Hand-over after my visit to a line builder who equips diesel engine plants. He would take about 40 vehicles a year: a driverless carrier that brings one engine from station to station, holds it by its flywheel housing, raises it, rolls it over and turns its crankshaft while fitters work on it.

**Engine**
- Up to 1,300 kg, with its centre of mass 650 mm ahead of the housing face and up to 200 mm off the crankshaft's axis. Nothing sweeps beyond 700 mm from that axis.
- Housing to SAE J617 size 2: 447.6 mm pilot, twelve M10 threads on a 466.7 mm circle.
- Its other faces stay free, and fitters stand close on both sides.
- The plant makes a flywheel adapter for each engine type, to our drawing.

**Movements**
- Crankshaft 650 mm above the floor or lower at the bottom, then at least 450 mm of lift, in no more than 30 s.
- Rollover by half a turn either way, rated 3,200 N m, half a turn in 25 s.
- Crankshaft turning without end, rated 300 N m, one turn in 15 s.
- If power fails, the engine stays where it is.

**Vehicle**
- At most 2.6 m long, 1.3 m wide and 1.8 m high. At most 2,000 kg empty, because of a goods lift.
- 30 m/min on the level; turns within an outside radius of 2.2 m.
- Keeps to a marked route within 10 mm and stops within 5 mm.
- Concrete floor with waves up to 5 mm, flat at the stations. Engines travel upright.
- One 8-hour shift per charge, with the drives running a quarter of the time.
- Indoors, 5 to 40 °C, with dripping oil and people about. ISO 3691-4 applies.

It is a middle-priced product: cost counts, but downtime counts more. His own technicians repair it and want catalogue spares.

The designer's answer:

Positions are in mm: x runs along the vehicle from the column's open face, heights are from the floor.

## What an overhung engine does to the vehicle

1. **The load cases.** The engine weighs 1,300 × 9.81 = 12.75 kN. It hangs 650 in front of the flange, whose face is at x 146, so its centre is at x 796. That gives 12.75 × 0.65 = 8.3 kN m at the flange. Rolled on its side, it adds 12.75 × 0.2 = 2.55 kN m across the vehicle.

2. **Wheels under the engine, no counterweight.** A counterbalanced carrier would leave the floor under the engine free. About an axle below the column's face, though, the engine pulls 1,300 × 0.8 = 1,040 kg m. A 2,000 kg vehicle centred 0.4 m behind that axle answers with 800 kg m, and tips. So a low deck reaches under the engine, with load rollers centred at x 800.

3. **One narrow deck.** Two outer legs would be steadier, but they stand where the fitters' feet go. The deck is 420 wide and its top is at 106. It is 50.8 plate in S355. With an estimated 9.6 kN on the drive wheel and 4 kN on the castors, 16.8 kN of the loaded vehicle's 30.4 kN is left for the rollers. At the first window that gives 16.8 × 0.51 = 8.6 kN m on 280 of net width, or 71 MPa. With the engine on its side, one strip beside the window takes at most all of it, or 142 MPa. S355 this thick yields at 335.

4. **Both roller rows must carry.** Eight 90 mm rollers run as twins in tandem, 96 apart. The loaded deck slopes an estimated 0.4 over that distance, so the row nearer the column sits in a seat milled 0.4 deep.

5. **Sprung castors at the sides.** With the engine on its side, the common centre of mass lies 1,300 × 200 / 3,100 = 84 off the middle. The triangle of drive wheel and outer rollers reaches only about 87 to each side there, by the estimated masses. Castors 450 out on each side widen the base. Their springs, 200 N/mm with 10 of travel each way, follow the floor without lifting the drive wheel.

## Driving and turning in a short length

6. **One steered drive wheel.** Two differential wheels would need swivelling wheels under the engine, and a castor for that load does not fit below a deck 106 high. One wheel at x −700, steered 90° either way, swings the vehicle about its rollers. The bumper's corner then runs at a radius of 1.95 m.
   - Traction: 4.8 N m × 70 × 0.9 = 300 N m, which is 2.0 kN at the tread. Rolling drag at 3% is 0.9 kN.
   - Steering: scrub is about 0.7 × 12.5 kN × 0.03 m = 260 N m. The drive gives 450.
   - The wheel sees about 12.5 kN at most. The reducer's bearings are rated 15 kN and the wheel 15.7 kN.

7. **Batteries beside the column.** Behind the drive wheel, two 210 wide batteries would make the vehicle about 2.75 m long. In side cabinets they keep it at 2.33 m, and each slides out sideways.

## Lifting without sinking

8. **A ball screw, 50 × 10.** A hydraulic ram can creep and leak. A trapezoidal screw holds by itself, but at 30% efficiency it needs 15.5 kN × 10 / (2π × 0.3) = 82 N m. The 750 W motor, through 16:1 and a 40:64 gear pair, brings about 52. With the ball screw the same drive is rated 28 kN, against 15.5 kN for engine, carriage and head.

9. **Two brakes and a safety nut.** The ball screw runs back with 22 N m. The motor has a brake, and a second one of 40 N m is keyed to the screw itself, so a broken gear or key cannot drop an engine that is standing still. While the lift moves, both brakes are open and such a break would drop it. So the screw has an encoder of its own: a cup above the second brake carries a magnetic ring, with a read head 1 mm beside it, and the controller closes that brake as soon as screw and motor disagree. The drop until it grips has to be tested. The cup also keeps grease off the brake. If the balls are lost, the safety nut carries the load.

10. **Two size 45 rails on box uprights.** The overhang is about 13 kN m at the rails. Over a block pitch of 430 and two rails, that is about 15 kN per block, against 77. The uprights' axes lie further back: two 150 × 150 × 8 boxes share about 15 kN m there, or 40 MPa, against a yield of 355.

## Rolling and barring about one axis

11. **Held at one end.** A tailstock would relieve the head, but it would cover the engine's front. A crossed roller ring, 210 × 380 × 40, carries the flange instead. The engine loads it with 12.75 × 0.795 = 10.1 kN m, which has yet to be compared with the maker's rating.

12. **Hardened rollover teeth.** 3,200 N m on a 400 pitch circle is 16 kN, and about 1,300 MPa of contact pressure on the 17-tooth pinion. That asks for induction-hardened 42CrMo4. Such teeth endure about 1,200 without end, so their life at full torque has to be worked out before release. Two needle bearings carry the pinion right up to its teeth. The motor brings 3.2 × 360 × 100 / 17 × 0.48 = 3,250 N m. Its 360:1 worm drive resists running back, and a motor brake stops creep.

13. **The barring shaft runs through the ring.** A pinion on the flywheel's teeth would change with each engine. A 600:1 worm turns a coaxial shaft instead, with 1.27 × 600 × 0.4 = 305 N m. Its slotted driver springs back 8 when the adapter's dogs miss the slot. The adapter drawing that the plant needs from us is not in the model yet.

14. **Room for the wrench.** The twelve M10 bolts go in from behind, in notches open to the rim. The hub holds the flange far enough forward to leave 64 between the upper bolt seats and the gear case.

## Power, cables and people

15. **Supply.** Two 24 V, 200 Ah gel batteries in series hold 9.6 kWh. With 1.9 kW for a working drive and 0.18 kW for the controls, a shift takes about 8 × (0.25 × 1.9 + 0.18) = 5.2 kWh.

16. **Cables.** Each motor has one cable for power, brake and encoder. The head's four cables hang in an energy chain between the uprights. None runs to the turning flange, so there is no slip ring.

17. **Guarding.** Scanner and bumper watch the drive end, safety edges the cabinets and the gap under the column's rim. Three emergency stops are spread round the column. A tape sensor ahead of the wheel follows the route, and a tag reader finds the stations.

## Making 40 a year

- **Frames:** cut plate and sawn box section, welded. Castings would need patterns for 40 pieces. Rail seats are milled on the welded mast, and the carriage's ring seat and reducer bores in one set-up, because welding moves them.
- **Covers and cabinets:** laser-cut sheet, folded, with clinch nuts. No press tools.
- **Gears, hub, housings:** turned, then hobbed or drilled. Only the rollover pair's teeth are hardened.
- **Bought:** motors, reducers, rings, rails, screw, wheels, batteries and controls, but for one small relay board.

## Putting it together, and reaching it later

1. Weld the mast, mill it, and weld it into the chassis.
2. Fit the load rollers from below, slide the drive plate in from the drive end, and hang steering ring and fork under it.
3. Fit rails and buffers, and lay the lift's gear plate loosely on its pillars.
4. Lower in the screw with its nut and beam, and fit the read head beside its cup. Screw the carriage to the guide blocks and lower its worm drives in.
5. Hang the screw from the top plate, then bolt the beam to the carriage.
6. Wind the carriage up and screw down the thrust housing; wind it down and dowel the gear plate. The nut has centred both.
7. Fit the lift gear from below, then ring, pinion, gear, hub and flange, then electrics, covers and cabinets.

For service, the drives and fuses lie behind the nose and the controllers behind a rear door. Each gear case has a plugged grease port. Shims above the castors make up for tread wear.

## The brief, line by line

The model below still lacks the side scanners and the adapter drawing called for in this text. It is not released until it has them, the ring's rating and the life of the rollover teeth have been checked, and the buyer has answered the questions about spares and sumps.

| Target | Verdict |
|---|---|
| 2.6 × 1.3 × 1.8 m | Length and height met: 2.33 and 1.63, over bumper and aerial. Width 1.18 over the data link, to be checked again with the side scanners |
| 2,000 kg empty | To be weighed; 1,800 kg by estimate |
| 1,300 kg engine | To be tested with a proof load; deck, rails, uprights and lift hold by the sums above, the ring's rating is open |
| Flywheel housing | Met: pilot and twelve bolts to SAE J617 size 2 |
| Crankshaft height and lift | Met: 587 to 1,087, 500 in 26 s. At 650, 516 is left between the crankshaft and the rest pad: do the buyer's sumps fit in that? |
| 700 mm sweep | Met only from a crankshaft height of 900, where it clears the capped gussets beside the deck by 11 in height and 5 square to their slope, with the housing seated at x 137, 9 behind the pilot's end; lower down the engine must not be rolled. The controller blocks rollover there, and stops a turned engine from being lowered past that height |
| Rollover | Speed met: half a turn in 21 s. 3,200 N m to be tested: it hangs on the worm's efficiency, and the teeth's life at that torque is open |
| Barring | Speed met: one turn in 12 s. 300 N m to be tested, for the same reason |
| Holds without power | To be tested; every drive has a spring brake, the lift two |
| 30 m/min, 2.2 m radius | Met: 36 m/min, 1.95 m |
| Route 10, stop 5 mm | To be tested |
| Floor waves of 5 mm | Castors have 10 of travel; roller loads to be tested |
| 8-hour shift | To be tested; 5.2 of 9.6 kWh by estimate |
| ISO 3691-4 | Missed until flanks and deck tip are watched; the rest to be assessed |
| Other engine faces free | Met: only the housing face is held |
| 5 to 40 °C, dripping oil | To be tested |
| Catalogue spares | Partly: drives, bearings, wheels and controls are bought; gears, shafts and the relay board are made pieces. Will the buyer accept those from our stock? |
| Middle price | Not costed; bought and made pieces have to be priced first |

**Weak spots:**
- With the engine on its side, the outer rollers carry an estimated 5.7 kN of their 6.9. A floor 0.2 out over the tandem raises that to 6.6. Rolling over therefore belongs at flat stations, and the controller releases it only where the tag reader finds one, and holds the vehicle there until the engine is upright again. So little in hand is not enough on an estimate: the roller loads must be measured with an engine on its side, and stronger rollers fitted if they pass 6.9.
- Nothing watches the flanks or the deck's tip. The vehicle drives itself nose first only, and reverses at a creep while a button is held. A safety scanner on each side cabinet must cover flank and tip and stop the vehicle; its price, its place within the 1.3 m and its fields while fitters work alongside have to be worked out.
- At full travel a castor carries 4 kN, close to its rating of 4.4.

design.py (build123d, millimetres) builds the pieces and their assembly, and ends with product, the parts list, where each made piece names the folder of its shop programs. Its other words: bodies: what moves as one, the first standing still; joins: how the copies of a body hold; joints: a tree, each at 0 in the pose drawn; stops: copies that meet at the end of a range; couples: gears, screws, belts and cables; rolls: how it runs on the floor; springs: their two ends; cables: drawn only; order: each copy with the way it comes from, and how far; show: about six seconds of the product at work; along: threaded on before the wire is fixed; carries: the load of its use; yearly: how many are made in a year; spec: the ratings, loads, sizes and flows of such a product; drives: what moves each axis; tools: tool points with their payload. Part 1 of 6:

FILE: design.py
"""Engine assembly vehicle: one steered drive wheel, a screw lift, and a head that rolls the engine over and bars its crankshaft."""
import functools
import math

from build123d import *


# ---- Stock and standards
SKIN, SHEET_3, PLATE_5, PLATE_6, PLATE_10, PLATE_16 = 2.28, 3.04, 4.76, 6.35, 9.53, 15.88
PLATE_19, PLATE_25, PLATE_32, PLATE_38, PLATE_51, PLATE_76, PLATE_102 = 19.05, 25.4, 31.75, 38.1, 50.8, 76.2, 101.6
BEND_R = 3  # inside radius of every fold
LEAD_IN = 0.5  # chamfer on turned edges and bores
PITCH = {3: 0.5, 4: 0.7, 5: 0.8, 6: 1, 8: 1.25, 10: 1.5, 12: 1.75, 16: 2, 20: 2.5}  # ISO 261 coarse
CORE = {3: 2.5, 4: 3.3, 5: 4.2, 6: 5, 8: 6.8, 10: 8.5, 12: 10.2, 16: 14, 20: 17.5}
CLEAR = {3: 3.4, 4: 4.5, 5: 5.5, 6: 6.6, 8: 9, 10: 11, 12: 13.5, 16: 17.5, 20: 22}  # ISO 273 medium
COUNTERBORE = {6: 11, 8: 15, 10: 18, 12: 20, 16: 26}
CAP_HEAD = {3: (5.5, 2.5), 4: (7, 3), 5: (8.5, 4), 6: (10, 5), 8: (13, 6), 10: (16, 8), 12: (18, 10), 16: (24, 14)}  # ISO 4762: across, key
BUTTON_HEAD = {4: (7.6, 2.5), 5: (9.5, 3), 6: (10.5, 4), 10: (17.5, 6)}  # ISO 7380: across, key
SUNK_HEAD = 2.24  # ISO 10642: head over thread
KEY_8, KEY_10, KEY_14 = (8, 7, 4), (10, 8, 5), (14, 9, 5.5)  # DIN 6885: width, height, depth in the shaft
KEY_ROOM = 0.3  # over a key's back, in the hub
HARD_DOWEL, HARD_TIGHT = (12, 40), 11.97  # ISO 8734, and the hole that grips it
WEDGE = {6: (10.8, 1.8), 8: (13.5, 2.5), 10: (16.6, 2.5)}  # DIN 25201-4 lock washer pairs: across, thick
CLINCH_HOLE = 6.4  # for an M5 self-clinching nut
PANEL_HOLE = 22.5  # IEC 60947-5-1 control units
BACKLASH = 0.2
UP, DOWN, FORE, AFT, NEAR, FAR = (0, 0, 1), (0, 0, -1), (1, 0, 0), (-1, 0, 0), (0, -1, 0), (0, 1, 0)
SIDES = (-1, 1)


def polar(radius, angle, centre=(0, 0)):
    return centre[0] + radius * math.cos(math.radians(angle)), centre[1] + radius * math.sin(math.radians(angle))


def bolt_circle(across, count, start=0, centre=(0, 0)):
    return [polar(across / 2, start + 360 * k / count, centre) for k in range(count)]


def grid(xs, ys):
    return [(x, y) for x in xs for y in ys]


def around(centre, wide, high):
    return grid((centre[0] - wide / 2, centre[0] + wide / 2), (centre[1] - high / 2, centre[1] + high / 2))


def both_sides(half):
    return [(x, -y) for x, y in half] + half[::-1]


def middle(area):
    return (area[0] + area[1]) / 2, (area[2] + area[3]) / 2


def inset(area, by):
    return area[0] + by, area[1] - by, area[2] + by, area[3] - by


def corners(area):
    return grid(area[:2], area[2:])


# ---- Chassis. An area is (x from, x to, y from, y to) in its plate.
GROUND_GAP = 50
FRAME_OUT = 298
FRAME_IN = FRAME_OUT - PLATE_25
SKIN_OUT = FRAME_OUT + SKIN
SLAB_TOP = GROUND_GAP + PLATE_51
SLAB_REAR = -420
TOE_X, TOE_Z, WAIST_Z = 200, 110, 500  # the gusset falls from the waist to its toe
SILL_Z, SILL_REAR = 525, -950  # top and drive end of the side plates
DECK_HALF, DECK_TIP, DECK_CLIP, DECK_ROUND = 210, 1190, 85, 40
DECK_WINDOWS = [(290, 520, -70, 70), (590, 660, -70, 70), (950, 1060, -100, 100)]
DECK_SEAMS, SEAM = (-15, 255, 560), 2
DECK_HATCH = (680, 920, -165, 165)
HATCH_HOLES = corners(inset(DECK_HATCH, 12))
ROOT_HOLES = grid((20, 170), (-190, 190))
INNER_HOLES = grid((285, 535), (-185, 185))
OUTER_HOLES = grid((590, 800, 1020), (-195, 195)) + grid((1150,), (-90, 90))
REST_PAD, REST_HIGH, REST_SINK = (185, 245, 35, 85), 28, 9
REST_HOLES = [(200, 60), (230, 60)]
ROLLER_X, ROLLER_TANDEM, ROLLER_D, ROLLER_W, ROLLER_PLAY = 800, 96, 90, 62, 0.5  # twin load rollers in tandem
WELL_IN = 56
ROLLER_WELL = (ROLLER_X - 100, ROLLER_X + 100, WELL_IN, WELL_IN + 2 * ROLLER_W + 3 * ROLLER_PLAY)
PIN_SEAT_X, PIN_SEAT_W, PIN_SEAT_DEEP = ROLLER_X - ROLLER_TANDEM / 2, 32, 0.4  # the row nearer the column lies in a milled seat: both rows share the load when the deck bends
PIN_AT = [(x, y, ROLLER_D / 2 + (PIN_SEAT_DEEP if x < ROLLER_X else 0)) for x, y in around((ROLLER_X, 0), ROLLER_TANDEM, 2 * middle(ROLLER_WELL)[1])]
ROLLER_AT = [(x, y + s * (ROLLER_W + ROLLER_PLAY) / 2, z) for x, y, z in PIN_AT for s in SIDES]
WELL_PLAY = 2  # the flame-cut well stands clear of the rollers; the keepers guide them
PIN_D, PIN_END_D, PIN_END, PIN_PLAY = 25, 22, 20, 0.04  # the shoulders lie between the keepers
PIN_L = ROLLER_WELL[3] - ROLLER_WELL[2] + 2 * PIN_END
PIN_FLAT = GROUND_GAP - ROLLER_D / 2  # the flats bear on the deck frame
KEEPER_L, KEEPER_EAR, KEEPER_HIGH, KEEPER_BELLY, KEEPER_PITCH = 256, 12, 28, ROLLER_TANDEM + 60, 226
KEEPER_Y = [s * y for s in SIDES for y in (ROLLER_WELL[2] - PIN_END / 2, ROLLER_WELL[3] + PIN_END / 2)]
KEEPER_HOLES = grid((ROLLER_X - KEEPER_PITCH / 2, ROLLER_X + KEEPER_PITCH / 2), KEEPER_Y)
SKID_D, SKID_HIGH, SKID_SINK = 42, 38, 16
SKID_HOLES = grid((1055,), (-182, 182))
READER_AT, READER_SIZE, READER_PITCH = (450, -165), (100, 70, 30), 80
READER_HOLES = [(READER_AT[0] + s * READER_PITCH / 2, READER_AT[1]) for s in SIDES]
READER_TURN, READER_WAY, READER_WAY_D = (340, READER_AT[1]), (5, 250), 25  # the tag reader's cable crosses under the deck and rises
READER_CABLE_D, CABLE_CLIP_REACH = 6, 14
JUNCTION_AT, JUNCTION_PITCH = (-165, 222), 30
JUNCTION_HOLES = [(JUNCTION_AT[0], JUNCTION_AT[1] + s * JUNCTION_PITCH / 2) for s in SIDES]
NOSE_FLOOR_X, NOSE_X, NOSE_KNEE, NOSE_PLAY = -890, -1102, -954, 6

# ---- Column
COLUMN_REAR, COLUMN_TOP = -748, 1560
RIM_TOP = COLUMN_TOP - PLATE_19
RIM_Z = RIM_TOP - PLATE_32
TOP_AREA = (-750, 0, -300, 300)
RIM_WINDOWS = [(-262, -45, -200, 200), (-722, -420, -255, 255)]
RIM_EDGE_AT, RIM_EDGE, RIM_EDGE_SINK = (-23, 0), (40, 500, 15), 11  # a safety edge guards the gap over the top bar
RIM_EDGE_HOLES = grid((0,), (-220, 0, 220))
TOP_HOLES = grid((-720, -480, -330, -30), (-277, 277))
TOP_DOWELS, DOWEL_D, DOWEL_TIGHT, DOWEL_L = grid((-290,), (-258, 258)), 10, 9.97, 32
SLING_HOLES = grid((-192,), (-258, 258))  # M20, plugged when no lifting eyes are in
TOP_HATCH = (-620, -390, -200, 200)
TOP_OPENING = (-590, -430, -170, 170)
TOP_HATCH_HOLES = corners(inset(TOP_HATCH, 14))
BEACON_AT, AERIAL_AT, STUD_D, STUD_PITCH = grid((-700,), (-215, 215)), (-688, 0), 20, 1.5
SOUNDER_AT, SOUNDER_D, SOUNDER_HIGH = (-575, -238), 50, 30
TOP_STUDS = [*BEACON_AT, AERIAL_AT, SOUNDER_AT]
UPRIGHT, UPRIGHT_WALL, UPRIGHT_FACE = 150, 8, -262
UPRIGHT_REAR, UPRIGHT_IN, UPRIGHT_Y = UPRIGHT_FACE - UPRIGHT, FRAME_IN - UPRIGHT, FRAME_IN - UPRIGHT / 2
TIE_SIZE, TIE_WALL, TIE_AT, VENT_D = (60, 80), 5, grid((-368,), (160, 1200)), 6.6
POST, POST_THREAD = 25.4, 9
POST_Y = FRAME_OUT - POST / 2
CORNER_X, SEAM_X, MID_X, FRONT_X = COLUMN_REAR + POST / 2, -386, -237, -POST / 2
POST_Z = [560 + 230 * k for k in range(5)]
PANEL_Z = (WAIST_Z + SEAM, RIM_Z - 1)
REAR_PANEL = (COLUMN_REAR - SKIN, -373, *PANEL_Z)
MID_PANEL = (REAR_PANEL[1] + SEAM, -56, *PANEL_Z)
FRONT_STRIP = (MID_PANEL[1] + SEAM, 0, *PANEL_Z)
SILL_HOLES = grid((-340, -90), (513,))
BACK_PANEL, BACK_OPENING = (-FRAME_OUT, FRAME_OUT, SILL_Z + 3, 1100), (-240, 240, SILL_Z - 30, 1000)  # drives and fuses are reached with the nose off
BACK_DOOR = (-FRAME_OUT, FRAME_OUT, BACK_PANEL[3] + SEAM, PANEL_Z[1])  # controllers and relay board lie behind it
SKIRT_STRIP, STRIP_HOLES = (-128, -94, 127, 450), grid((-111,), (148, 429))  # it covers the joint beside the near cabinet
SKIRT_HOLES = [*STRIP_HOLES, (130, 90)]
GUSSET_ANGLE = math.degrees(math.atan2(TOE_Z - WAIST_Z, TOE_X))
GUSSET_MIDDLE = (TOE_X / 2, (TOE_Z + WAIST_Z) / 2)
CAP_L, CAP_FACE, CAP_RETURN, CAP_PITCH, CAP_LINE = 430, 32, 28, 340, 18
CAP_HOLES = [polar(s * CAP_PITCH / 2, GUSSET_ANGLE, polar(CAP_LINE, GUSSET_ANGLE - 90, GUSSET_MIDDLE)) for s in SIDES]
LOWER_COVER, SERVICE_COVER, UPPER_COVER = [(-676, -600, *z) for z in ((765, 993), (997, 1292), (1296, 1448))]
FOOT_COVER, DUCT_COVER, VENT_PLATE = [(-597, -484, *z) for z in ((704, 761), (765, 1292), (1296, 1448))]
HEADER_COVER = (-676, -484, 1452, 1506)
COVERS = (LOWER_COVER, SERVICE_COVER, UPPER_COVER, FOOT_COVER, DUCT_COVER, HEADER_COVER)
COVER_EDGE, COVER_LAP = 10, 20
FAN_AT, FAN, FAN_DEEP, FAN_PITCH = (-543, 1372), 80, 25, 71.5
FAN_HOLES = around(FAN_AT, FAN_PITCH, FAN_PITCH)
VENT_SLOTS, VENT_SLOT, VENT_PITCH = 8, (60, 7), 11
CONDUIT_X, CONDUIT_D, CONDUIT_WALL, CONDUIT_Z = -694, 20, 1.5, (735, 1465)
CLIP_Z, CLIP_REACH, CLIP_BAND = (940, 1300, 1385), 22, 1.5
CONDUIT_AT = (CONDUIT_X, -SKIN_OUT - CONDUIT_D / 2 - CLIP_BAND)
CLIP_HOLES = grid((CONDUIT_X - CLIP_REACH,), CLIP_Z)
LAMP_WAY, FAR_LAMP_WAY, LAMP_WAY_D = (CONDUIT_X, 1488), (CONDUIT_X, 745), CONDUIT_D - 2 * CONDUIT_WALL
POWER_WAY, POWER_WAY_D = (-560, 635), 70  # battery cables
ENTRY = {"plus": (11, -545, 635), "link": (11, -576, 648), "minus": (11, -548, 651), "charge": (10, -556, 617), "data": (5, -575, 622), "pilot": (4, -546, 655), "edge": (4, -562, 659)}  # cable, x, z
ENTRY_CABLES = {-1: ("plus", "link", "charge", "data", "pilot", "edge"), 1: ("link", "minus", "edge")}
CONSOLE_WAY, CONSOLE_WAY_D = (-437, 1100), 30
FAR_STOP_AT = (-130, 1000)  # within reach of a fitter on the far side
GREASE_PORT_D = 22  # each gear case has a plugged port for a grease brush

# ---- Console: a wedge whose face looks toward the engine
CONSOLE_REAR, CONSOLE_KNEE, CONSOLE_OUT, CONSOLE_ANGLE = -475, -290, -480, 45
CONSOLE_Z = (970, 1302)
CONSOLE_BACK = -SKIN_OUT - SHEET_3
CONSOLE_FACE = (CONSOLE_BACK - CONSOLE_OUT) / math.sin(math.radians(CONSOLE_ANGLE)) - SKIN
CONSOLE_END = polar(CONSOLE_FACE, CONSOLE_ANGLE, (CONSOLE_KNEE, CONSOLE_OUT))
CONSOLE_HOLES, CONSOLE_TAPS, CONSOLE_PEGS = [grid((x,), POST_Z[2:4]) for x in (MID_X, -445, SEAM_X)]
FACE_PLATE, FACE_WINDOW = (7, 246, 8, 324), (34, 229, 25, 308)
CATCH_HOLES, FACE_HOLES = grid((21,), (76, 249)), grid((238,), (40, 292))
SCREEN_AT, SCREEN, SCREEN_BODY, SCREEN_GLASS = (133, 222), (190, 138, 8), (172, 110, 22), (154, 86)
SCREEN_PITCH = (150, 124)
SCREEN_HOLES = around(SCREEN_AT, *SCREEN_PITCH)
CONTROL_X, LAMP_ROW, SWITCH_ROW = (83, 135, 187), 115, 60

# ---- Cabinets
CABINET_REAR, CABINET_OUT, CABINET_Z, LID_TOP, LID_IN = -850, 578, 62, 700, 306
CABINET_FRONT = {-1: -130, 1: -220}  # the far cabinet is shorter
CABINET_WALL = CABINET_OUT - SKIN  # a screwed-on door covers the wall, flush with the lid
DOORWAY, DOOR_EDGE = {-1: (-826, -200), 1: (-826, -244)}, 6  # the battery slides out through it
DOOR_HOLES = {s: grid((CABINET_REAR + 15, CABINET_FRONT[s] - 15), (200, 330, 460)) for s in SIDES}
CABINET_HOLES = grid((-790, -520, -280), (230, 460))
# Two ribs under each shelf carry the castor to the chassis, so the wall round doorway and notch is relieved of it. A screw beside each rib holds its foot
SHELF_RIB_X, SHELF_RIB_END, SHELF_RIB_CLIP, RIB_FOOT_HOLES = (-500, -270), 10, 8, [(-520, 85), (-290, 108)]
CASTOR_AT, CASTOR_HIGH, CASTOR_D, CASTOR_W, CASTOR_TRAIL = (-385, 450), 155, 125, 40, 38
CASTOR_PITCH = (80, 60)
# At ride height each castor carries 2 kN and can travel 10 either way, so from 0 to 4 kN; the drive wheel keeps 6.5 to 12.5 kN
CASTOR_LOAD, CASTOR_RATE, CASTOR_TRAVEL, CASTOR_SPRING, CASTOR_SPRING_X = 2000, 200, 10, (40, 60), -48
CASTOR_PLATE, CASTOR_SHIM = (100, 85), SHEET_3  # shims of 0 to 6 set the ride height, and make up for wear of the treads
CASTOR_NOTCH, NOTCH_ROUND, FOOT_DROP = (-350, -225, 0, 148), 12, 12
SHELF_Z = CASTOR_HIGH + CASTOR_SHIM
SHELF_TOP = SHELF_Z + PLATE_10
BATTERY_AT, BATTERY = (-540, 440), (560, 210, 400)
POLE_PITCH, POLE_HIGH, POLE_FUSE = 440, 22, 20
BATTERY_PLAY = CAP_HEAD[10][0] + 2  # screw heads on the shelf stand round the tray; the last two come out to let it pass
BATTERY_STOPS = around(BATTERY_AT, BATTERY[0] + BATTERY_PLAY, 120) + sorted(around(BATTERY_AT, 400, BATTERY[1] + BATTERY_PLAY), key=lambda stop: stop[1])
# EN 62485-3: twelve valve-regulated cells at 2 A need 37 cm2 each of inlet and outlet
AIR_INLETS, AIR_INLET = grid((-675, -585, -495, -405), (320,)), (80, 14)  # in the shelf
AIR_OUTLETS, AIR_OUTLET = grid((442,), (618, 636, 654, 672)), (120, 10)  # in the lid's rear end
EDGE_AT, EDGE, EDGE_TAPER, EDGE_PITCH = (438, 100), (264, 60, 25), 35, 160  # safety edges on the leading faces
EDGE_HOLES, EDGE_WAY = [(EDGE_AT[0] + s * EDGE_PITCH / 2, EDGE_AT[1]) for s in SIDES], (AIR_INLETS[0][1], EDGE_AT[1])
TONGUE, TONGUE_Y = (120, 70), 441  # locates the lid
HASP = (-475, -425, 442, 524)
HASP_HOLES = [(-450, 455), (-450, 513)]
LID_VENTS, LID_VENT, LID_NOTCH = grid((-658, -320), (678,)), (30, 10), (CONDUIT_X - 18, CONDUIT_X + 18, -328, -FRAME_OUT)  # the lid lifts past the conduit
PORT_AT, PORT_D, PORT_CIRCLE = (-603, 195), 76, 58
LINK_AT, LINK_SIZE, LINK_PITCH = (-180, 238), (30, 72, 16), 56
PLUG_COVER, PLUG_PITCH = (-279, -219, 178, 238), 42
CHARGE_AT, CHARGE_SIZE, CHARGE_PITCH = (-433, 282), (110, 50, 10), 92
KICK_PLATE = (-CABINET_OUT + 8, -FRAME_OUT - 4, GROUND_GAP, 115)
KICK_HOLES = grid((-540, -335), (85,))
ISOLATOR_AT, ISOLATOR_PITCH, ISOLATOR_BODY, ISOLATOR_DEEP, ISOLATOR_WINDOW = (-446, 641), 64, 48, 50, 80
END_VENT_AT, END_VENT = (ISOLATOR_AT[0], 570), (110, 8)
ISOLATOR_X, BRACKET_Z, BRACKET_W = -164, (420, 490, 688), 100  # the isolator stays on the cabinet when the lid comes off
FLASHER_AT, FLASHER, FLASHER_PITCH = (-818, 372), (52, 122, 82), 90
PORT_HOLES, PLUG_HOLES = bolt_circle(PORT_CIRCLE, 4, 45, PORT_AT), around(middle(PLUG_COVER), PLUG_PITCH, PLUG_PITCH)
LINK_HOLES = [(LINK_AT[0], LINK_AT[1] + s * LINK_PITCH / 2) for s in SIDES]
CHARGE_HOLES = [(CHARGE_AT[0] + s * CHARGE_PITCH / 2, CHARGE_AT[1]) for s in SIDES]
ISOLATOR_HOLES = bolt_circle(ISOLATOR_PITCH, 2, 0, ISOLATOR_AT)
FLASHER_HOLES = [(FLASHER_AT[0], FLASHER_AT[1] + s * FLASHER_PITCH / 2) for s in SIDES]

# ---- Nose and cowl over the drive wheel
NOSE_HALF = SKIN_OUT - (NOSE_KNEE - NOSE_X)
NOSE_PLAN = both_sides([(CABINET_REAR - SEAM, SKIN_OUT), (NOSE_KNEE, SKIN_OUT), (NOSE_X, NOSE_HALF)])[::-1]
NOSE_HOLES = grid((-900,), (120, 290, 460))
NOSE_SLOT_Z, NOSE_SLOT_RUN, NOSE_PILLAR = (145, 200), 150, 11  # the scanner's three windows
BUMPER_Z, BUMPER_DEEP, BUMPER_HIGH, BUMPER_HOLES = 92, 38, 60, (-110, 0, 110)
SCANNER_AT, SCANNER_PITCH = (-1036, 0), 70
TAPE_AT, TAPE_PITCH = (-925, 0), 200
TAPE_HOLES = [(TAPE_AT[0], s * TAPE_PITCH / 2) for s in SIDES]
NOSE_WAY, NOSE_WAY_D, BUMPER_WAY, BUMPER_WAY_D = (-965, -170), LAMP_WAY_D, (-80, BUMPER_Z), 10
COWL_HALF, COWL_FRONT, COWL_FOOT = 258, COLUMN_REAR - 4.5, SILL_Z + SKIN
COWL_LINE = [(COWL_FRONT, 1062), (-795, 1025), (-852, 905), (-905, COWL_FOOT + 0.5)]
COWL_SLOTS = [(-798, -776, 915, 965), (-798, -776, 790, 855)]
COWL_LEAN = math.degrees(math.atan2(COWL_LINE[2][0] - COWL_LINE[3][0], COWL_LINE[2][1] - COWL_LINE[3][1]))
COWL_STOP_Y, COWL_STOP_DOWN = -40, 90

# ---- Steering and traction
STEER_AT, DRIVE_Z, RING_SINK = (-700, 0), 430, 3
DRIVE_TOP = DRIVE_Z + PLATE_25
STEER_RING = dict(bore=160, outer=295, wide=35, track=227, count=12, inner_circle=184, outer_circle=270, thread=10)
STEER_RING_Z = DRIVE_Z + RING_SINK - STEER_RING["wide"]
DRIVE_OPENING, DRIVE_PLAY, LEDGE_Y = 236, 1, FRAME_IN - POST / 2  # the wheel's load presses the plate up against two ledges
DRIVE_PLATE = inset((SILL_REAR, UPRIGHT_REAR, -FRAME_IN, FRAME_IN), DRIVE_PLAY)
DRIVE_HOLES = grid((-925, -770, -615, -445), (-LEDGE_Y, LEDGE_Y))
STEER_MODULE, STEER_TEETH, STEER_PINION_TEETH, STEER_RATIO, STEER_ANGLE = 3, 112, 19, 70, 120
STEER_DRIVE_AT = polar(STEER_MODULE * (STEER_TEETH + STEER_PINION_TEETH) / 2, STEER_ANGLE, STEER_AT)
STEER_GEAR_W, STEER_GEAR_BOSS, STEER_GEAR_PILOT, STEER_GEAR_BORE, STEER_BOSS_D = 27, 3, 4, 100, 220
STEER_GEAR_Z = STEER_RING_Z - STEER_GEAR_BOSS - STEER_GEAR_W
STEER_PINION_W, STEER_PINION_Z = 31, STEER_GEAR_Z - 2
STEER_CASE = (180, 66, STEER_MODULE * (STEER_TEETH + STEER_PINION_TEETH) / 2)  # guard: radius round the wheel, round the pinion, between them
STEER_CASE_Z, STEER_CASE_PLAY = 347, 3
STEER_SENSE_R, STEER_DOG_R, STEER_DOG_ANGLE, STEER_DOG_HIGH = 160, 155, STEER_ANGLE + 180, 22
STEER_TRIP, STEER_END = 93, 97  # the controller steers to 90; beyond that the dog trips a switch, then meets a peg
STEER_DOG, PEG_ANGLE = polar(STEER_DOG_R, STEER_DOG_ANGLE), STEER_END + 2 * math.degrees(math.asin(HARD_DOWEL[0] / 2 / STEER_DOG_R))
STEER_PEGS = [polar(STEER_DOG_R, STEER_DOG_ANGLE + s * PEG_ANGLE, STEER_AT) for s in SIDES]
STEER_SENSORS = [polar(STEER_SENSE_R, STEER_DOG_ANGLE + s * STEER_TRIP, STEER_AT) for s in SIDES]
STEER_SINK, FORK_TOP_D, FORK_WAY, FORK_Z = 11, 310, 80, STEER_GEAR_Z - PLATE_19
FORK_HOLES = [polar(140, s * a) for s in SIDES for a in (25, 55, 125, 155)]
WHEEL_D, WHEEL_W, WHEEL_WEB, WHEEL_PILOT, WHEEL_CIRCLE = 300, 90, 18, 60, 92
LEG_Y, LEG_R, LEG_WAY, LEG_WAY_D = 50, 100, 320, 25
LEG_OUT = LEG_Y + PLATE_25
RIB_X, RIB_REACH, RIB_DROP = 35, 62, 85
HUB_DRIVE = dict(body=130, flange=190, thick=18, circle=164, long=86, output=14, ratio=70)
WHEEL_FACE = LEG_OUT - HUB_DRIVE["long"] - HUB_DRIVE["output"]

# ---- Servo motors (48 V, with brake and encoder) and reducers
MOTOR_400 = dict(flange=60, long=150, circle=70, thread=5, pilot=50, shaft=14, reach=30)
MOTOR_750 = dict(flange=90, long=165, circle=100, thread=6, pilot=80, shaft=19, reach=35)
MOTOR_1000 = dict(MOTOR_750, long=180)
MOTOR_1500 = dict(flange=130, long=160, circle=145, thread=8, pilot=110, shaft=22, reach=45)
MOTOR_FLANGE, MOTOR_PILOT = 10, 3
OUTPUT_D, OUTPUT_KEY_L, OUTPUT_SHORT = 25, 25, 1.5  # the shaft ends short of the hub, so that the end washer clamps
STEER_REDUCER = dict(size=100, long=120, circle=110, nose=70, nose_long=55, shoulder=DRIVE_TOP - STEER_PINION_Z - STEER_PINION_W, hub=STEER_PINION_W, motor=MOTOR_400)
WORM_BODY, WORM_SPIGOT, WORM_PROUD, WORM_TAP, WORM_DOWEL = 88, 4, 0.25, 18, 12  # a spigot centres each worm reducer, and a dowel takes its torque
BARRING_WORM = dict(size=75, wide=105, r=80, bosses=(140, 110), input=152, spigot=72, circle=115, thread=8, angles=range(0, 360, 60), dowel=30, bore=28, hub=45, key=KEY_8, motor=MOTOR_400)
ROLL_WORM = dict(size=90, wide=120, r=98, bosses=(166, 130), input=180, spigot=84, circle=140, thread=10, angles=range(180, 361, 45), dowel=247.5, bore=35, hub=50, key=KEY_10, motor=MOTOR_1000)
WASHER_D, WASHER_THICK = 40, PLATE_5

# ---- Lift
LIFT_DOWN, LIFT_UP, OVERRUN, RAIL_SPARE = 200, 300, 6, 15  # the working stroke, the way beyond it to the buffers, and the rail left over
RAIL_Y, RAIL_W, RAIL_H, RAIL_PITCH, RAIL_COUNT, RAIL_SINK = 190, 45, 38, 105, 11, 17  # size 45 profile rail
BLOCK_L, BLOCK_W, BLOCK_H, BLOCK_GAP, BLOCK_PITCH, BLOCK_Z = 140, 86, 70, 9.5, 60, (590, 1020)
BLOCK_THREAD, BLOCK_TAP = 10, 17  # ISO 12090-1, narrow high block
RAIL_L = BLOCK_Z[1] - BLOCK_Z[0] + BLOCK_L + LIFT_DOWN + LIFT_UP + 2 * (OVERRUN + RAIL_SPARE)
RAIL_Z = (BLOCK_Z[0] + BLOCK_Z[1] + LIFT_UP - LIFT_DOWN) / 2
RAIL_HOLES = [RAIL_PITCH * (k - (RAIL_COUNT - 1) / 2) for k in range(RAIL_COUNT)]
PAD_W, PAD_L, PAD_SEAT = 70, RAIL_L + 10, 3
RAIL_X = UPRIGHT_FACE + PLATE_19 - PAD_SEAT
SCREW_AT, SCREW_D, SCREW_LEAD, JOURNAL_D, GEAR_SEAT_D = (-208, 0), 50, 10, 40, 35
NUT_D, NUT_L, NUT_FLANGE, NUT_THICK, NUT_FLATS, NUT_CIRCLE = 75, 93, 110, 16, 85, 93  # DIN 69051-5
NUT_HOLES = [polar(NUT_CIRCLE / 2, s * 90 + a) for s in SIDES for a in (-45, -15, 15, 45)]
SAFETY_NUT = (70, 60)  # its thread runs clear in the screw's groove, and carries the beam if the balls are lost
LIFT_MODULE, LIFT_TEETH, LIFT_PINION_TEETH, LIFT_RATIO, LIFT_ANGLE = 2.5, 64, 40, 16, 38
LIFT_DRIVE_AT = polar(LIFT_MODULE * (LIFT_TEETH + LIFT_PINION_TEETH) / 2, LIFT_ANGLE, SCREW_AT)
GEAR_PLATE_Z, LIFT_GEAR_Z, LIFT_GEAR_W, LIFT_HUB_D, LIFT_KEY_L, LIFT_WASHER_D = 160, 122, 26, 52, 28, 50
LIFT_PINION_Z, LIFT_PINION_W = LIFT_GEAR_Z - 2, LIFT_GEAR_W + 4
GEAR_PLATE_TOP = GEAR_PLATE_Z + PLATE_25
GUARD_LINE = [(-258, -114), (-108, -114), (-20, 0), (-20, 130), (-90, 184), (-135, 184), (-245, 118)]
GEAR_PLATE = [*GUARD_LINE[1:-1], (-255, 112), *grid((-332,), (112, GUARD_LINE[0][1]))]  # uprights and cross tie close the guard behind
PILLAR_D, PILLAR_TAP, PILLAR_HOLES = 36, 30, [(-42, 15), (-112, 162), (-183, 122), (-130, -86)]
PULL_DOWEL, PULL_DOWEL_DEEP, GEAR_DOWELS = (12, 100), 20, [(-68, -25), (-165, -98)]  # ISO 8735; they fix the gear plate to the deck frame once it is aligned
GUARD_FOOT, GUARD_OUT = SLAB_TOP + 1 - GEAR_PLATE_Z, SKIN + 0.1  # the guard slips over the gear plate, and hangs clear of the deck frame
GEAR_WINDOW, BELLY_D, BELLY_CIRCLE = 180, 222, 202  # the lift gear comes up through the deck frame, and a cover closes the window
BELLY_HOLES = bolt_circle(BELLY_CIRCLE, 3, 30, SCREW_AT)
LIFT_REDUCER = dict(size=90, long=110, circle=100, nose=70, nose_long=30, shoulder=GEAR_PLATE_TOP - LIFT_PINION_Z - LIFT_PINION_W, hub=LIFT_PINION_W, motor=MOTOR_750)
BEARING_6208, BEARING_6007, TAPER_30208 = (40, 80, 18), (35, 62, 14), (40, 80, 19.75, 18, 16)
NEEDLE_4909, NEEDLE_4908 = (45, 68, 23), (40, 62, 23)
FOOT_Z = GEAR_PLATE_Z + (PLATE_25 - BEARING_6208[2]) / 2  # the foot bearing floats in a plain bore, 3.7 either way
BRAKE_D, BRAKE_HIGH, BRAKE_HUB_D, BRAKE_BORE, BRAKE_KEY_L = 130, 50, 60, 45, 36  # a second brake, keyed to the screw itself
BRAKE_DISC, BRAKE_HOLES = (100, 6, 14), bolt_circle(116, 3, 0)
BRAKE_HUB_Z = (FOOT_Z + BEARING_6208[2], GEAR_PLATE_TOP + BRAKE_HIGH + 2)
# A cup turns with the screw and roofs the brake. It holds 100 cm3 of spent grease and oil, and is wiped out when the nut is greased
DRIP_D, DRIP_HIGH, DRIP_BOSS, DRIP_WALL = BRAKE_D + 4, 19, 6, 3
DRIP_FLOOR = DRIP_BOSS + DRIP_WALL
# A magnetic ring round the cup and a read head beside it show whether the screw still turns with its motor
ENCODER_RING, ENCODER_HEAD, ENCODER_GAP, ENCODER_PITCH = (DRIP_D - 4, DRIP_HIGH - DRIP_FLOOR), (30, 25, 14), 1, 13
ENCODER_AT = (SCREW_AT[0] + DRIP_D / 2 + ENCODER_GAP + ENCODER_HEAD[0] / 2, SCREW_AT[1])
ENCODER_Z = BRAKE_HUB_Z[1] + DRIP_FLOOR + (ENCODER_RING[1] - ENCODER_HEAD[2]) / 2
ENCODER_HOLES = [(ENCODER_AT[0], ENCODER_AT[1] + s * ENCODER_PITCH / 2) for s in SIDES]
THRUST_BODY, THRUST_FLANGE, THRUST_THICK, THRUST_CIRCLE, THRUST_Z, THRUST_LIP = 98, 135, 12, 117, 1528, 12
THRUST_WAY, THRUST_CLEAR = 100, 10  # ISO 273 coarse: the housing floats 1 either way on the top plate until the ball nut has centred it
THRUST_TOP = THRUST_Z + 2 * TAPER_30208[2]
THRUST_STEP = TAPER_30208[2] - TAPER_30208[3]
THRUST_HOLES = bolt_circle(THRUST_CIRCLE, 6, 30)
SEAL_D, SEAL_W, LOCK_NUT = 68, 8, (58, 11)
NUT_SPACER, LOCK_SCREW_Z, LOCK_SCREW_L = (50, 8), 6, 8  # the spacer lifts the lock nut over the housing's rim, where a key reaches its locking screw
THRUST_CAP_D, THRUST_CAP_TOP, THRUST_CAP_THICK = 90, 1594, 6
SHIM = (63, 80, 0.5)  # DIN 988, chosen at assembly to take up the bearings' end play
BEAM_Z, BEAM_REAR, BEAM_NECK, BEAM_TAP = 545, -258, 80, 32  # the beam rests on the nut's flange; its ears are bolted behind the back bars
BEAM_TOP, BEAM_FRONT = BEAM_Z + PLATE_76, BEAM_REAR + PLATE_102
BEAM_HOLES, BEAM_DOWELS, BEAM_DOWEL_DEEP = grid((-122, 122), (563, 603)), grid((-97, 97), (583,)), 24
LIMIT_X, LIMIT_SIZE, LIMIT_PITCH, LIMIT_SLOT = -228, (50, 55, 40), 38, 10
LIMIT_GAP = 17  # at the stroke's end; a switch trips at 15, 4 before the buffers, and is set in its slots
LIMIT_Z = (BEAM_Z - LIFT_DOWN - LIMIT_GAP - LIMIT_SIZE[1] / 2, 1378)
LIMIT_PLATE = (-330, -200, -28, 28)

# ---- Carriage and head; the head's plates are drawn about the rollover axis
AXIS_Z, CARRIAGE_FACE, CARRIAGE_HALF = 787, -15, 250
CARRIAGE_BACK = CARRIAGE_FACE - PLATE_32
CARRIAGE_TOP = 1115 - AXIS_Z
CARRIAGE_PLAN = [(-CARRIAGE_HALF, CARRIAGE_TOP), (-CARRIAGE_HALF, -153), (-145, -153), (-75, -220), (75, -220), (145, -153), (CARRIAGE_HALF, -153), (CARRIAGE_HALF, 153), (75, CARRIAGE_TOP)]
BACK_X, BACK_IN, BACK_Z = RAIL_X + BLOCK_H, 140, (510, 1110)  # back bars on the guide blocks
BACK_THICK = 18  # faced after welding
BACK_FACE = BACK_X + BACK_THICK
BACK_FOOT = (BEAM_NECK + 2, 630, 680)  # the foot reaches in over the beam's ear: its edge, and where it runs out
BUFFER_D, BUFFER_HIGH, BUFFER_STUD, BUFFER_POST_D, BUFFER_TAP = 50, 20, 20, 40, 24  # the back bars' ends meet the buffers
BUFFER_AT = grid((BACK_X + BACK_THICK / 2,), (-222, 222))
BUFFER_Z = (BACK_Z[0] - LIFT_DOWN - OVERRUN - BUFFER_HIGH, BACK_Z[1] + LIFT_UP + OVERRUN + BUFFER_HIGH)
WEB_Z = (645, 930)
BLOCK_HOLES = [p for s in SIDES for z in BLOCK_Z for p in around((s * RAIL_Y, z), BLOCK_PITCH, BLOCK_PITCH)]
ACCESS_D, BLOCK_SINK = 18, 10
ACCESS_HOLES = [(y, z - AXIS_Z) for y, z in BLOCK_HOLES if z > AXIS_Z and y + z < 1180]
FLAG_X, FLAG_IN, FLAG_DROP, FLAG_TAP = (-250, BACK_FACE), 88, 76, 16
FLAG_TOP = LIMIT_Z[1] - LIMIT_SIZE[1] / 2 - LIFT_UP - LIMIT_GAP
FLAG_HOLES = grid((BACK_X + BACK_THICK / 2,), (FLAG_TOP - 16, FLAG_TOP - 64))
LOOP_X, LOOP_R, LOOP_D = -310, 98, 35  # the energy chain hangs between the uprights, from a lug on the beam to one on the far upright
LOOP_LUG, LOOP_LUG_HOLES, CHAIN_LUG = (-345, -220, -120, -76), grid((-248, -230), (-LOOP_R,)), (-345, -275, 76, UPRIGHT_IN)
CHAIN_Z, CHAIN_END, CHAIN_PITCH, CHAIN_D, CHAIN_COLLAR = {-1: BEAM_TOP, 1: 700}, (68, 40, 30), 52, 32, (34, 8)
CHAIN_L = 620  # between its end brackets
CHAIN_CORES = {"rollover": (13, -6.5, 0), "barring": (11, 6.5, 0), -1: (4, 0, -10), 1: (4, 0, 10)}  # cable, and its place in the chain: forward, outward
ROLL_RING = dict(bore=210, outer=380, wide=40, track=297, count=16, inner_circle=240, outer_circle=350, thread=12)
ROLL_SINK, ROLL_RELIEF, ROLL_RELIEF_D = 4, 6, 304
ROLL_RING_X = CARRIAGE_FACE - ROLL_SINK
ROLL_MODULE, ROLL_TEETH, ROLL_PINION_TEETH, ROLL_RATIO, ROLL_ANGLE, BARRING_RATIO = 4, 100, 17, 360, 105, 600
ROLL_DRIVE_AT = polar(ROLL_MODULE * (ROLL_TEETH + ROLL_PINION_TEETH) / 2, ROLL_ANGLE)
ROLL_GEAR_W, ROLL_GEAR_BOSS, ROLL_GEAR_PILOT, ROLL_BOSS_D = 36, 2, 3, 285
ROLL_GEAR_X = ROLL_RING_X + ROLL_RING["wide"] + ROLL_GEAR_BOSS
ROLL_PINION_W, PINION_COLLAR, WORM_KEY_L, WORM_SINK = 38, 52, 70, 13
# A cartridge carries the pinion's bearings up to its teeth; it shares one bore with the reducer's spigot
WORM_FRONT = CARRIAGE_BACK + WORM_SPIGOT + WORM_PROUD  # the end of a reducer's hollow shaft
CARTRIDGE_X, CARTRIDGE_D, CARTRIDGE_LIP = (WORM_FRONT, ROLL_GEAR_X - 2), 82, 56
CARTRIDGE_FLANGE, CARTRIDGE_THICK, CARTRIDGE_FLAT, CARTRIDGE_CIRCLE = 118, 12, 43, 100  # the flat clears the slewing ring
NEEDLE_X, SPACER_D = (CARTRIDGE_X[1] - NEEDLE_4909[2], WORM_FRONT), 51  # the end screw clamps both inner rings and their spacer between hollow shaft and collar
SPACER_X = (WORM_FRONT + NEEDLE_4908[2], NEEDLE_X[0])
FLANGE_D, FLANGE_FACE, FLANGE_BORE, FLANGE_SINK = 505, 146, 58, 17
FLANGE_THICK = 37.5  # ground on both faces
FLANGE_X = FLANGE_FACE - FLANGE_THICK
WINDOW_R, WINDOW_PITCH, WINDOW_FIRST, WINDOW_COUNT, WINDOW_ROUND, SPOKE = (82, 203), 360 / 7, 85, 6, 14, 46
FLANGE_HOLES = bolt_circle(190, 7, WINDOW_FIRST + WINDOW_PITCH / 2)
FLANGE_DOWEL = polar(95, WINDOW_FIRST + WINDOW_COUNT * WINDOW_PITCH)
# SAE J617 size 2: the pilot centres the flywheel housing. Twelve ISO 4017 M10 x 25 bolts go into it from behind while it hangs on the crane. Their heads lie in notches
# that are open to the rim, with 64 free over each seat before the gear case: a 16 mm socket on a 3/8 inch torque wrench is 22.3 across and 54 high
ENGINE_CIRCLE, ENGINE_ANGLES, ENGINE_PILOT, ENGINE_PILOT_L, ENGINE_NOTCH, ENGINE_SINK = 466.7, range(15, 360, 30), 447.6, 9, 24, 20
ENGINE_HOLES = [polar(ENGINE_CIRCLE / 2, angle) for angle in ENGINE_ANGLES]
ENGINE_LEAD, ENGINE_LEAD_ANGLE = 5, 30  # the lead-in catches a housing that hangs 3 aside
HUB_D, HUB_PILOT, HUB_PILOT_L, HUB_LIP, HUB_SINK = 270, 120, 8, 54, 21
HUB_X = ROLL_GEAR_X + ROLL_GEAR_W
HUB_END = FLANGE_X + HUB_PILOT_L
HUB_BEARING_X, HUB_MOUTH = 72, 64  # this bearing alone locates the barring shaft, whose tail floats in the reducer
HUB_BEARING_FACE = HUB_BEARING_X + BEARING_6007[2]
# Two circlips keep shaft and bearing from coming forward when the driver snaps out
SHAFT_CIRCLIP = dict(groove=33, slot=1.6, edge=3, thick=1.5, back=3.9, lug=5.6, lug_wide=5, gap=5, hole=2.5)  # DIN 471 35 x 1.5
BORE_CIRCLIP = dict(groove=65, slot=2.15, edge=4.5, thick=2, back=5.5, lug=7.3, gap=8.1, hole=2.5)  # DIN 472 62 x 2
SHAFT_GROOVE = (SHAFT_CIRCLIP["groove"], HUB_BEARING_X - SHAFT_CIRCLIP["slot"], HUB_BEARING_X)
HUB_GROOVE = (BORE_CIRCLIP["groove"], HUB_BEARING_FACE, HUB_BEARING_FACE + BORE_CIRCLIP["slot"])
SHAFT_COLLAR, SHAFT_FLOAT, SHAFT_NECK = 42, 2, 32
DRIVER_D, DRIVER_L, DRIVER_FACE, DRIVER_SLOT, DRIVER_LEAD = 55, 41, FLANGE_FACE + 6, (14, 7), 2
DRIVER_X, DRIVER_TRAVEL = DRIVER_FACE - DRIVER_L, 8  # dogs that miss the slot push the driver back; it springs over them as it turns
SPRING_X, SPRING_D, SPRING_WIRE, SPRING_TURNS, SPRING_FREE = HUB_BEARING_FACE + 3, 38, 2.5, 4, 34
DRIVER_SQUARE, SQUARE_PLAY = 24, 0.1
DRIVER_SEAT, DRIVER_WASHER_D, DRIVER_RECESS = 20, 36, 38
ROLL_PINION_X = ROLL_GEAR_X - 1
ROLL_KEY_X, BARRING_KEY_X = [CARRIAGE_BACK - worm["wide"] / 2 for worm in (ROLL_WORM, BARRING_WORM)]
ROLL_WORM_REAR, BARRING_WORM_REAR = [CARRIAGE_BACK - worm["wide"] - WORM_PROUD for worm in (ROLL_WORM, BARRING_WORM)]
PINION_END, BARRING_END = ROLL_WORM_REAR + OUTPUT_SHORT, BARRING_WORM_REAR + SHAFT_FLOAT
ROLL_CASE, CASE_FRONT, CASE_PLAY, CASE_SEAM = (210, 170, 148), 62, 3, 0.6
LUG_REACH, LUG_L, LUG_W = 18, 30, 30
LUGS = [(polar(ROLL_CASE[0], a), a) for a in (200, 340, 0)] + [(polar(ROLL_CASE[1], 125, (0, ROLL_CASE[2])), 125)]
STEER_LUGS = [(polar(STEER_CASE[0], STEER_ANGLE + s * 120, STEER_AT), STEER_ANGLE + s * 120) for s in SIDES] + [(polar(STEER_CASE[1], STEER_ANGLE, STEER_DRIVE_AT), STEER_ANGLE)]
LUG_HOLES, STEER_LUG_HOLES = [[polar(LUG_REACH, a, p) for p, a in lugs] for lugs in (LUGS, STEER_LUGS)]
ROLL_SENSE_R, SENSOR_D, SENSOR_L = 224, 12, 60
ROLL_SENSORS = [polar(ROLL_SENSE_R, 270 + s * 8) for s in SIDES]
ROLL_DOG, DOG_HIGH = polar(ROLL_SENSE_R, 90), 17  # the order in which it trips both switches tells the end
BAR_D, BAR_L, BAR_FLAT, BAR_FLAT_END, BAR_HOLES, BAR_SINK = 50, 490, 2, 85, (-205, 25), 14
BAR_X, BAR_Z = CARRIAGE_FACE - PLATE_32 / 2, AXIS_Z + CARRIAGE_TOP + BAR_D / 2 - BAR_FLAT
BAR_CAP_D, BAR_CAP_L, BAR_CAP_END = 60, 42, 6

# ---- Control plate in the column's rear half, seen from the drive end
CONTROL_PLATE = (-255, 255, 560, 1470)
CONTROL_Z = (590, 1030, 1440)
CONTROL_FACE = UPRIGHT_REAR - PLATE_6
SERVO, CONTACTOR, FUSE, BUS = (50, 150, 110), (56, 70, 80), (40, 90, 45), (110, 80, 40)
CONVERTER, CONTROLLER, MONITOR = (110, 120, 45), (200, 130, 60), (140, 110, 100)
UNIT_EAR, UNIT_FOOT = 9, 3
SERVO_AT = [(75 * k, 900) for k in range(-2, 3)]
FUSE_AT, CONTROL_FUSE_AT, CONTACTOR_AT, BUS_AT = (170, 690), (225, 690), [(75, 690), (-40, 690)], (-160, 690)
PRECHARGE, PRECHARGE_AT = (40, 90, 45), (18, 690)
CONVERTER_AT, CONTROLLER_AT, MONITOR_AT = (-110, 1150), (70, 1340), (-130, 1340)
UNITS = [(SERVO, p) for p in SERVO_AT] + [(CONTACTOR, p) for p in CONTACTOR_AT] + [(FUSE, FUSE_AT), (FUSE, CONTROL_FUSE_AT), (BUS, BUS_AT), (CONVERTER, CONVERTER_AT), (CONTROLLER, CONTROLLER_AT), (MONITOR, MONITOR_AT),
                                                                                      (PRECHARGE, PRECHARGE_AT)]
UNIT_HOLES = [(x, y + s * (size[1] / 2 + UNIT_EAR)) for size, (x, y) in UNITS for s in SIDES]
BOARD, BOARD_THICK, BOARD_AT, BOARD_PITCH, STANDOFF = (100, 80), 1.6, (60, 1160), (90, 70), 12
TERMINALS = {"supply": (-24, -33), "coil 1": (4, -33), "coil 2": (26, -33), "brakes": (38, -12), "safety": (-16, 33), "controller": (24, 33)}  # on the relay board
BOARD_HOLES = around(BOARD_AT, *BOARD_PITCH)
LOOP_WAY = (-LOOP_R, 1040)
GROMMET_LIP, GROMMET_THICK = 2.5, 2.2
GROMMETS, BUSHES = {"Console": (CONSOLE_WAY_D, 24), "Grease": (GREASE_PORT_D, 0)}, {"Cable": (LAMP_WAY_D, 13), "Fork": (LEG_WAY_D, 18)}  # hole, bore


# ---- Turned sections, as (radius, z), counter-clockwise
def stepped(bore, *steps):
    """Section of a shaft or sleeve from its (diameter, z from, z to) steps, lowest first."""
    return [(bore / 2, steps[0][1]), *[(d / 2, z) for d, low, high in steps for z in (low, high)], (bore / 2, steps[-1][2])]


def recessed(section, *steps):
    """The same with wider bores from its upper end, as (diameter, z of the floor), widest first."""
    tops = [section[-1][1], *[floor for _, floor in steps]]
    return [*section[:-1], *[(d / 2, z) for (d, floor), high in zip(steps, tops) for z in (high, floor)], (section[-1][0], tops[-1])]


def hollowed(section, *bores):
    """The same, bored from both ends in (diameter, z from, z to) steps, lowest first."""
    return [*section[1:-1], *stepped(0, *bores)[-2:0:-1]]


def tangent(case):  # the angle at which a gear case's straight sides leave its arcs
    return math.degrees(math.asin((case[0] - case[1]) / case[2]))


def tip_d(module, teeth):
    return module * (teeth + 2)


SLIP = 0.03  # play of a pilot or keyed seat, taken off the shaft
TIGHT = 0.01  # a k5 seat stands so much over its bearing's bore
BEARING_SEAT, BEARING_BORE = BEARING_6007[0] + TIGHT, BEARING_6007[1] - 2 * TIGHT  # k5 and N7
SET_PLAY = 0.2  # play of a ring or housing that is aligned before its screws are tightened
STEER_SEAT, ROLL_SEAT = STEER_RING["outer"] + SET_PLAY, ROLL_RING["outer"] + SET_PLAY
PIN_SHOULDER = PIN_L / 2 - PIN_END
ROLLER_PIN_SECTION = stepped(0, (PIN_END_D, -PIN_L / 2, -PIN_SHOULDER), (PIN_D - PIN_PLAY, -PIN_SHOULDER, PIN_SHOULDER), (PIN_END_D, PIN_SHOULDER, PIN_L / 2))
SKID_SECTION = stepped(0, (SKID_D, 0, SKID_HIGH))
STEER_BOSS_TOP = STEER_GEAR_W + STEER_GEAR_BOSS
STEER_GEAR_SECTION = stepped(STEER_GEAR_BORE, (tip_d(STEER_MODULE, STEER_TEETH), 0, STEER_GEAR_W), (STEER_BOSS_D, STEER_GEAR_W, STEER_BOSS_TOP), (STEER_RING["bore"] - SLIP, STEER_BOSS_TOP, STEER_BOSS_TOP + STEER_GEAR_PILOT))

STEER_PINION_SECTION = stepped(OUTPUT_D, (tip_d(STEER_MODULE, STEER_PINION_TEETH), 0, STEER_PINION_W))
PILLAR_SECTION = stepped(0, (PILLAR_D, 0, GEAR_PLATE_Z - SLAB_TOP))
LIFT_GEAR_SECTION = stepped(GEAR_SEAT_D, (tip_d(LIFT_MODULE, LIFT_TEETH), 0, LIFT_GEAR_W), (LIFT_HUB_D, LIFT_GEAR_W, FOOT_Z - LIFT_GEAR_Z))
LIFT_PINION_SECTION = stepped(OUTPUT_D, (tip_d(LIFT_MODULE, LIFT_PINION_TEETH), 0, LIFT_PINION_W))
DRIP_CUP_SECTION = recessed(stepped(BRAKE_BORE, (BRAKE_HUB_D, 0, DRIP_BOSS), (DRIP_D, DRIP_BOSS, DRIP_FLOOR), (ENCODER_RING[0] + TIGHT, DRIP_FLOOR, DRIP_HIGH)), (ENCODER_RING[0] - 2 * DRIP_WALL, DRIP_FLOOR))
NUT_SPACER_SECTION = stepped(JOURNAL_D + SET_PLAY, (NUT_SPACER[0], 0, NUT_SPACER[1]))
THRUST_HOUSING_SECTION = recessed(stepped(SEAL_D, (THRUST_BODY, THRUST_Z - THRUST_LIP - COLUMN_TOP, 0), (THRUST_FLANGE, 0, THRUST_THICK)), (TAPER_30208[1], THRUST_Z - COLUMN_TOP))
THRUST_CAP_SEAT = THRUST_CAP_TOP - COLUMN_TOP - THRUST_THICK  # the cap is drawn with its mouth up
THRUST_CAP_SECTION = recessed(stepped(0, (THRUST_CAP_D, 0, THRUST_CAP_SEAT - THRUST_CAP_THICK), (THRUST_FLANGE, THRUST_CAP_SEAT - THRUST_CAP_THICK, THRUST_CAP_SEAT), (TAPER_30208[1] - 0.1, THRUST_CAP_SEAT, THRUST_CAP_TOP - THRUST_TOP - SHIM[2])), (SEAL_D + 2, THRUST_CAP_THICK))
BAR_CAP_SECTION = recessed(stepped(0, (BAR_CAP_D, 0, BAR_CAP_L)), (BAR_D + 0.5, BAR_CAP_END))
ROLL_GEAR_SECTION = stepped(HUB_PILOT, (ROLL_RING["bore"] - SLIP, -ROLL_GEAR_BOSS - ROLL_GEAR_PILOT, -ROLL_GEAR_BOSS), (ROLL_BOSS_D, -ROLL_GEAR_BOSS, 0), (tip_d(ROLL_MODULE, ROLL_TEETH), 0, ROLL_GEAR_W))
NEEDLE_SEATS = [(NEEDLE_4908[0] + TIGHT, WORM_FRONT + 0.5, NEEDLE_X[0] + 0.5), (NEEDLE_4909[0] + TIGHT, NEEDLE_X[0] + 0.5, CARTRIDGE_X[1])]
NEEDLE_BORES = [(NEEDLE_4908[1] - 2 * TIGHT, CARTRIDGE_X[0], SPACER_X[0]), (NEEDLE_4909[1] - 2 * TIGHT, SPACER_X[1], CARTRIDGE_X[1])]  # ground to N6
SPACER_SECTION = stepped(NEEDLE_4908[0] + 0.2, (SPACER_D, *SPACER_X))
ROLL_PINION_SECTION = stepped(0, (ROLL_WORM["bore"] - SLIP, PINION_END, NEEDLE_SEATS[0][1]), *NEEDLE_SEATS,
                              (PINION_COLLAR, CARTRIDGE_X[1], ROLL_PINION_X), (tip_d(ROLL_MODULE, ROLL_PINION_TEETH), ROLL_PINION_X, ROLL_PINION_X + ROLL_PINION_W))
CARTRIDGE_TOP = CARRIAGE_FACE + CARTRIDGE_THICK
CARTRIDGE_SECTION = hollowed(stepped(0, (ROLL_WORM["spigot"] - SLIP, CARTRIDGE_X[0], CARRIAGE_FACE), (CARTRIDGE_FLANGE, CARRIAGE_FACE, CARTRIDGE_TOP), (CARTRIDGE_D, CARTRIDGE_TOP, CARTRIDGE_X[1])),
                             NEEDLE_BORES[0], (CARTRIDGE_LIP, *SPACER_X), NEEDLE_BORES[1])
HUB_SECTION = recessed(stepped(HUB_LIP, (HUB_PILOT - SLIP, HUB_X - HUB_PILOT_L, HUB_X), (HUB_D, HUB_X, FLANGE_X), (HUB_PILOT - SET_PLAY / 2, FLANGE_X, HUB_END)),
                       (HUB_MOUTH, math.ceil(HUB_GROOVE[2] + BORE_CIRCLIP["edge"] + LEAD_IN)), (BEARING_BORE, HUB_BEARING_X))
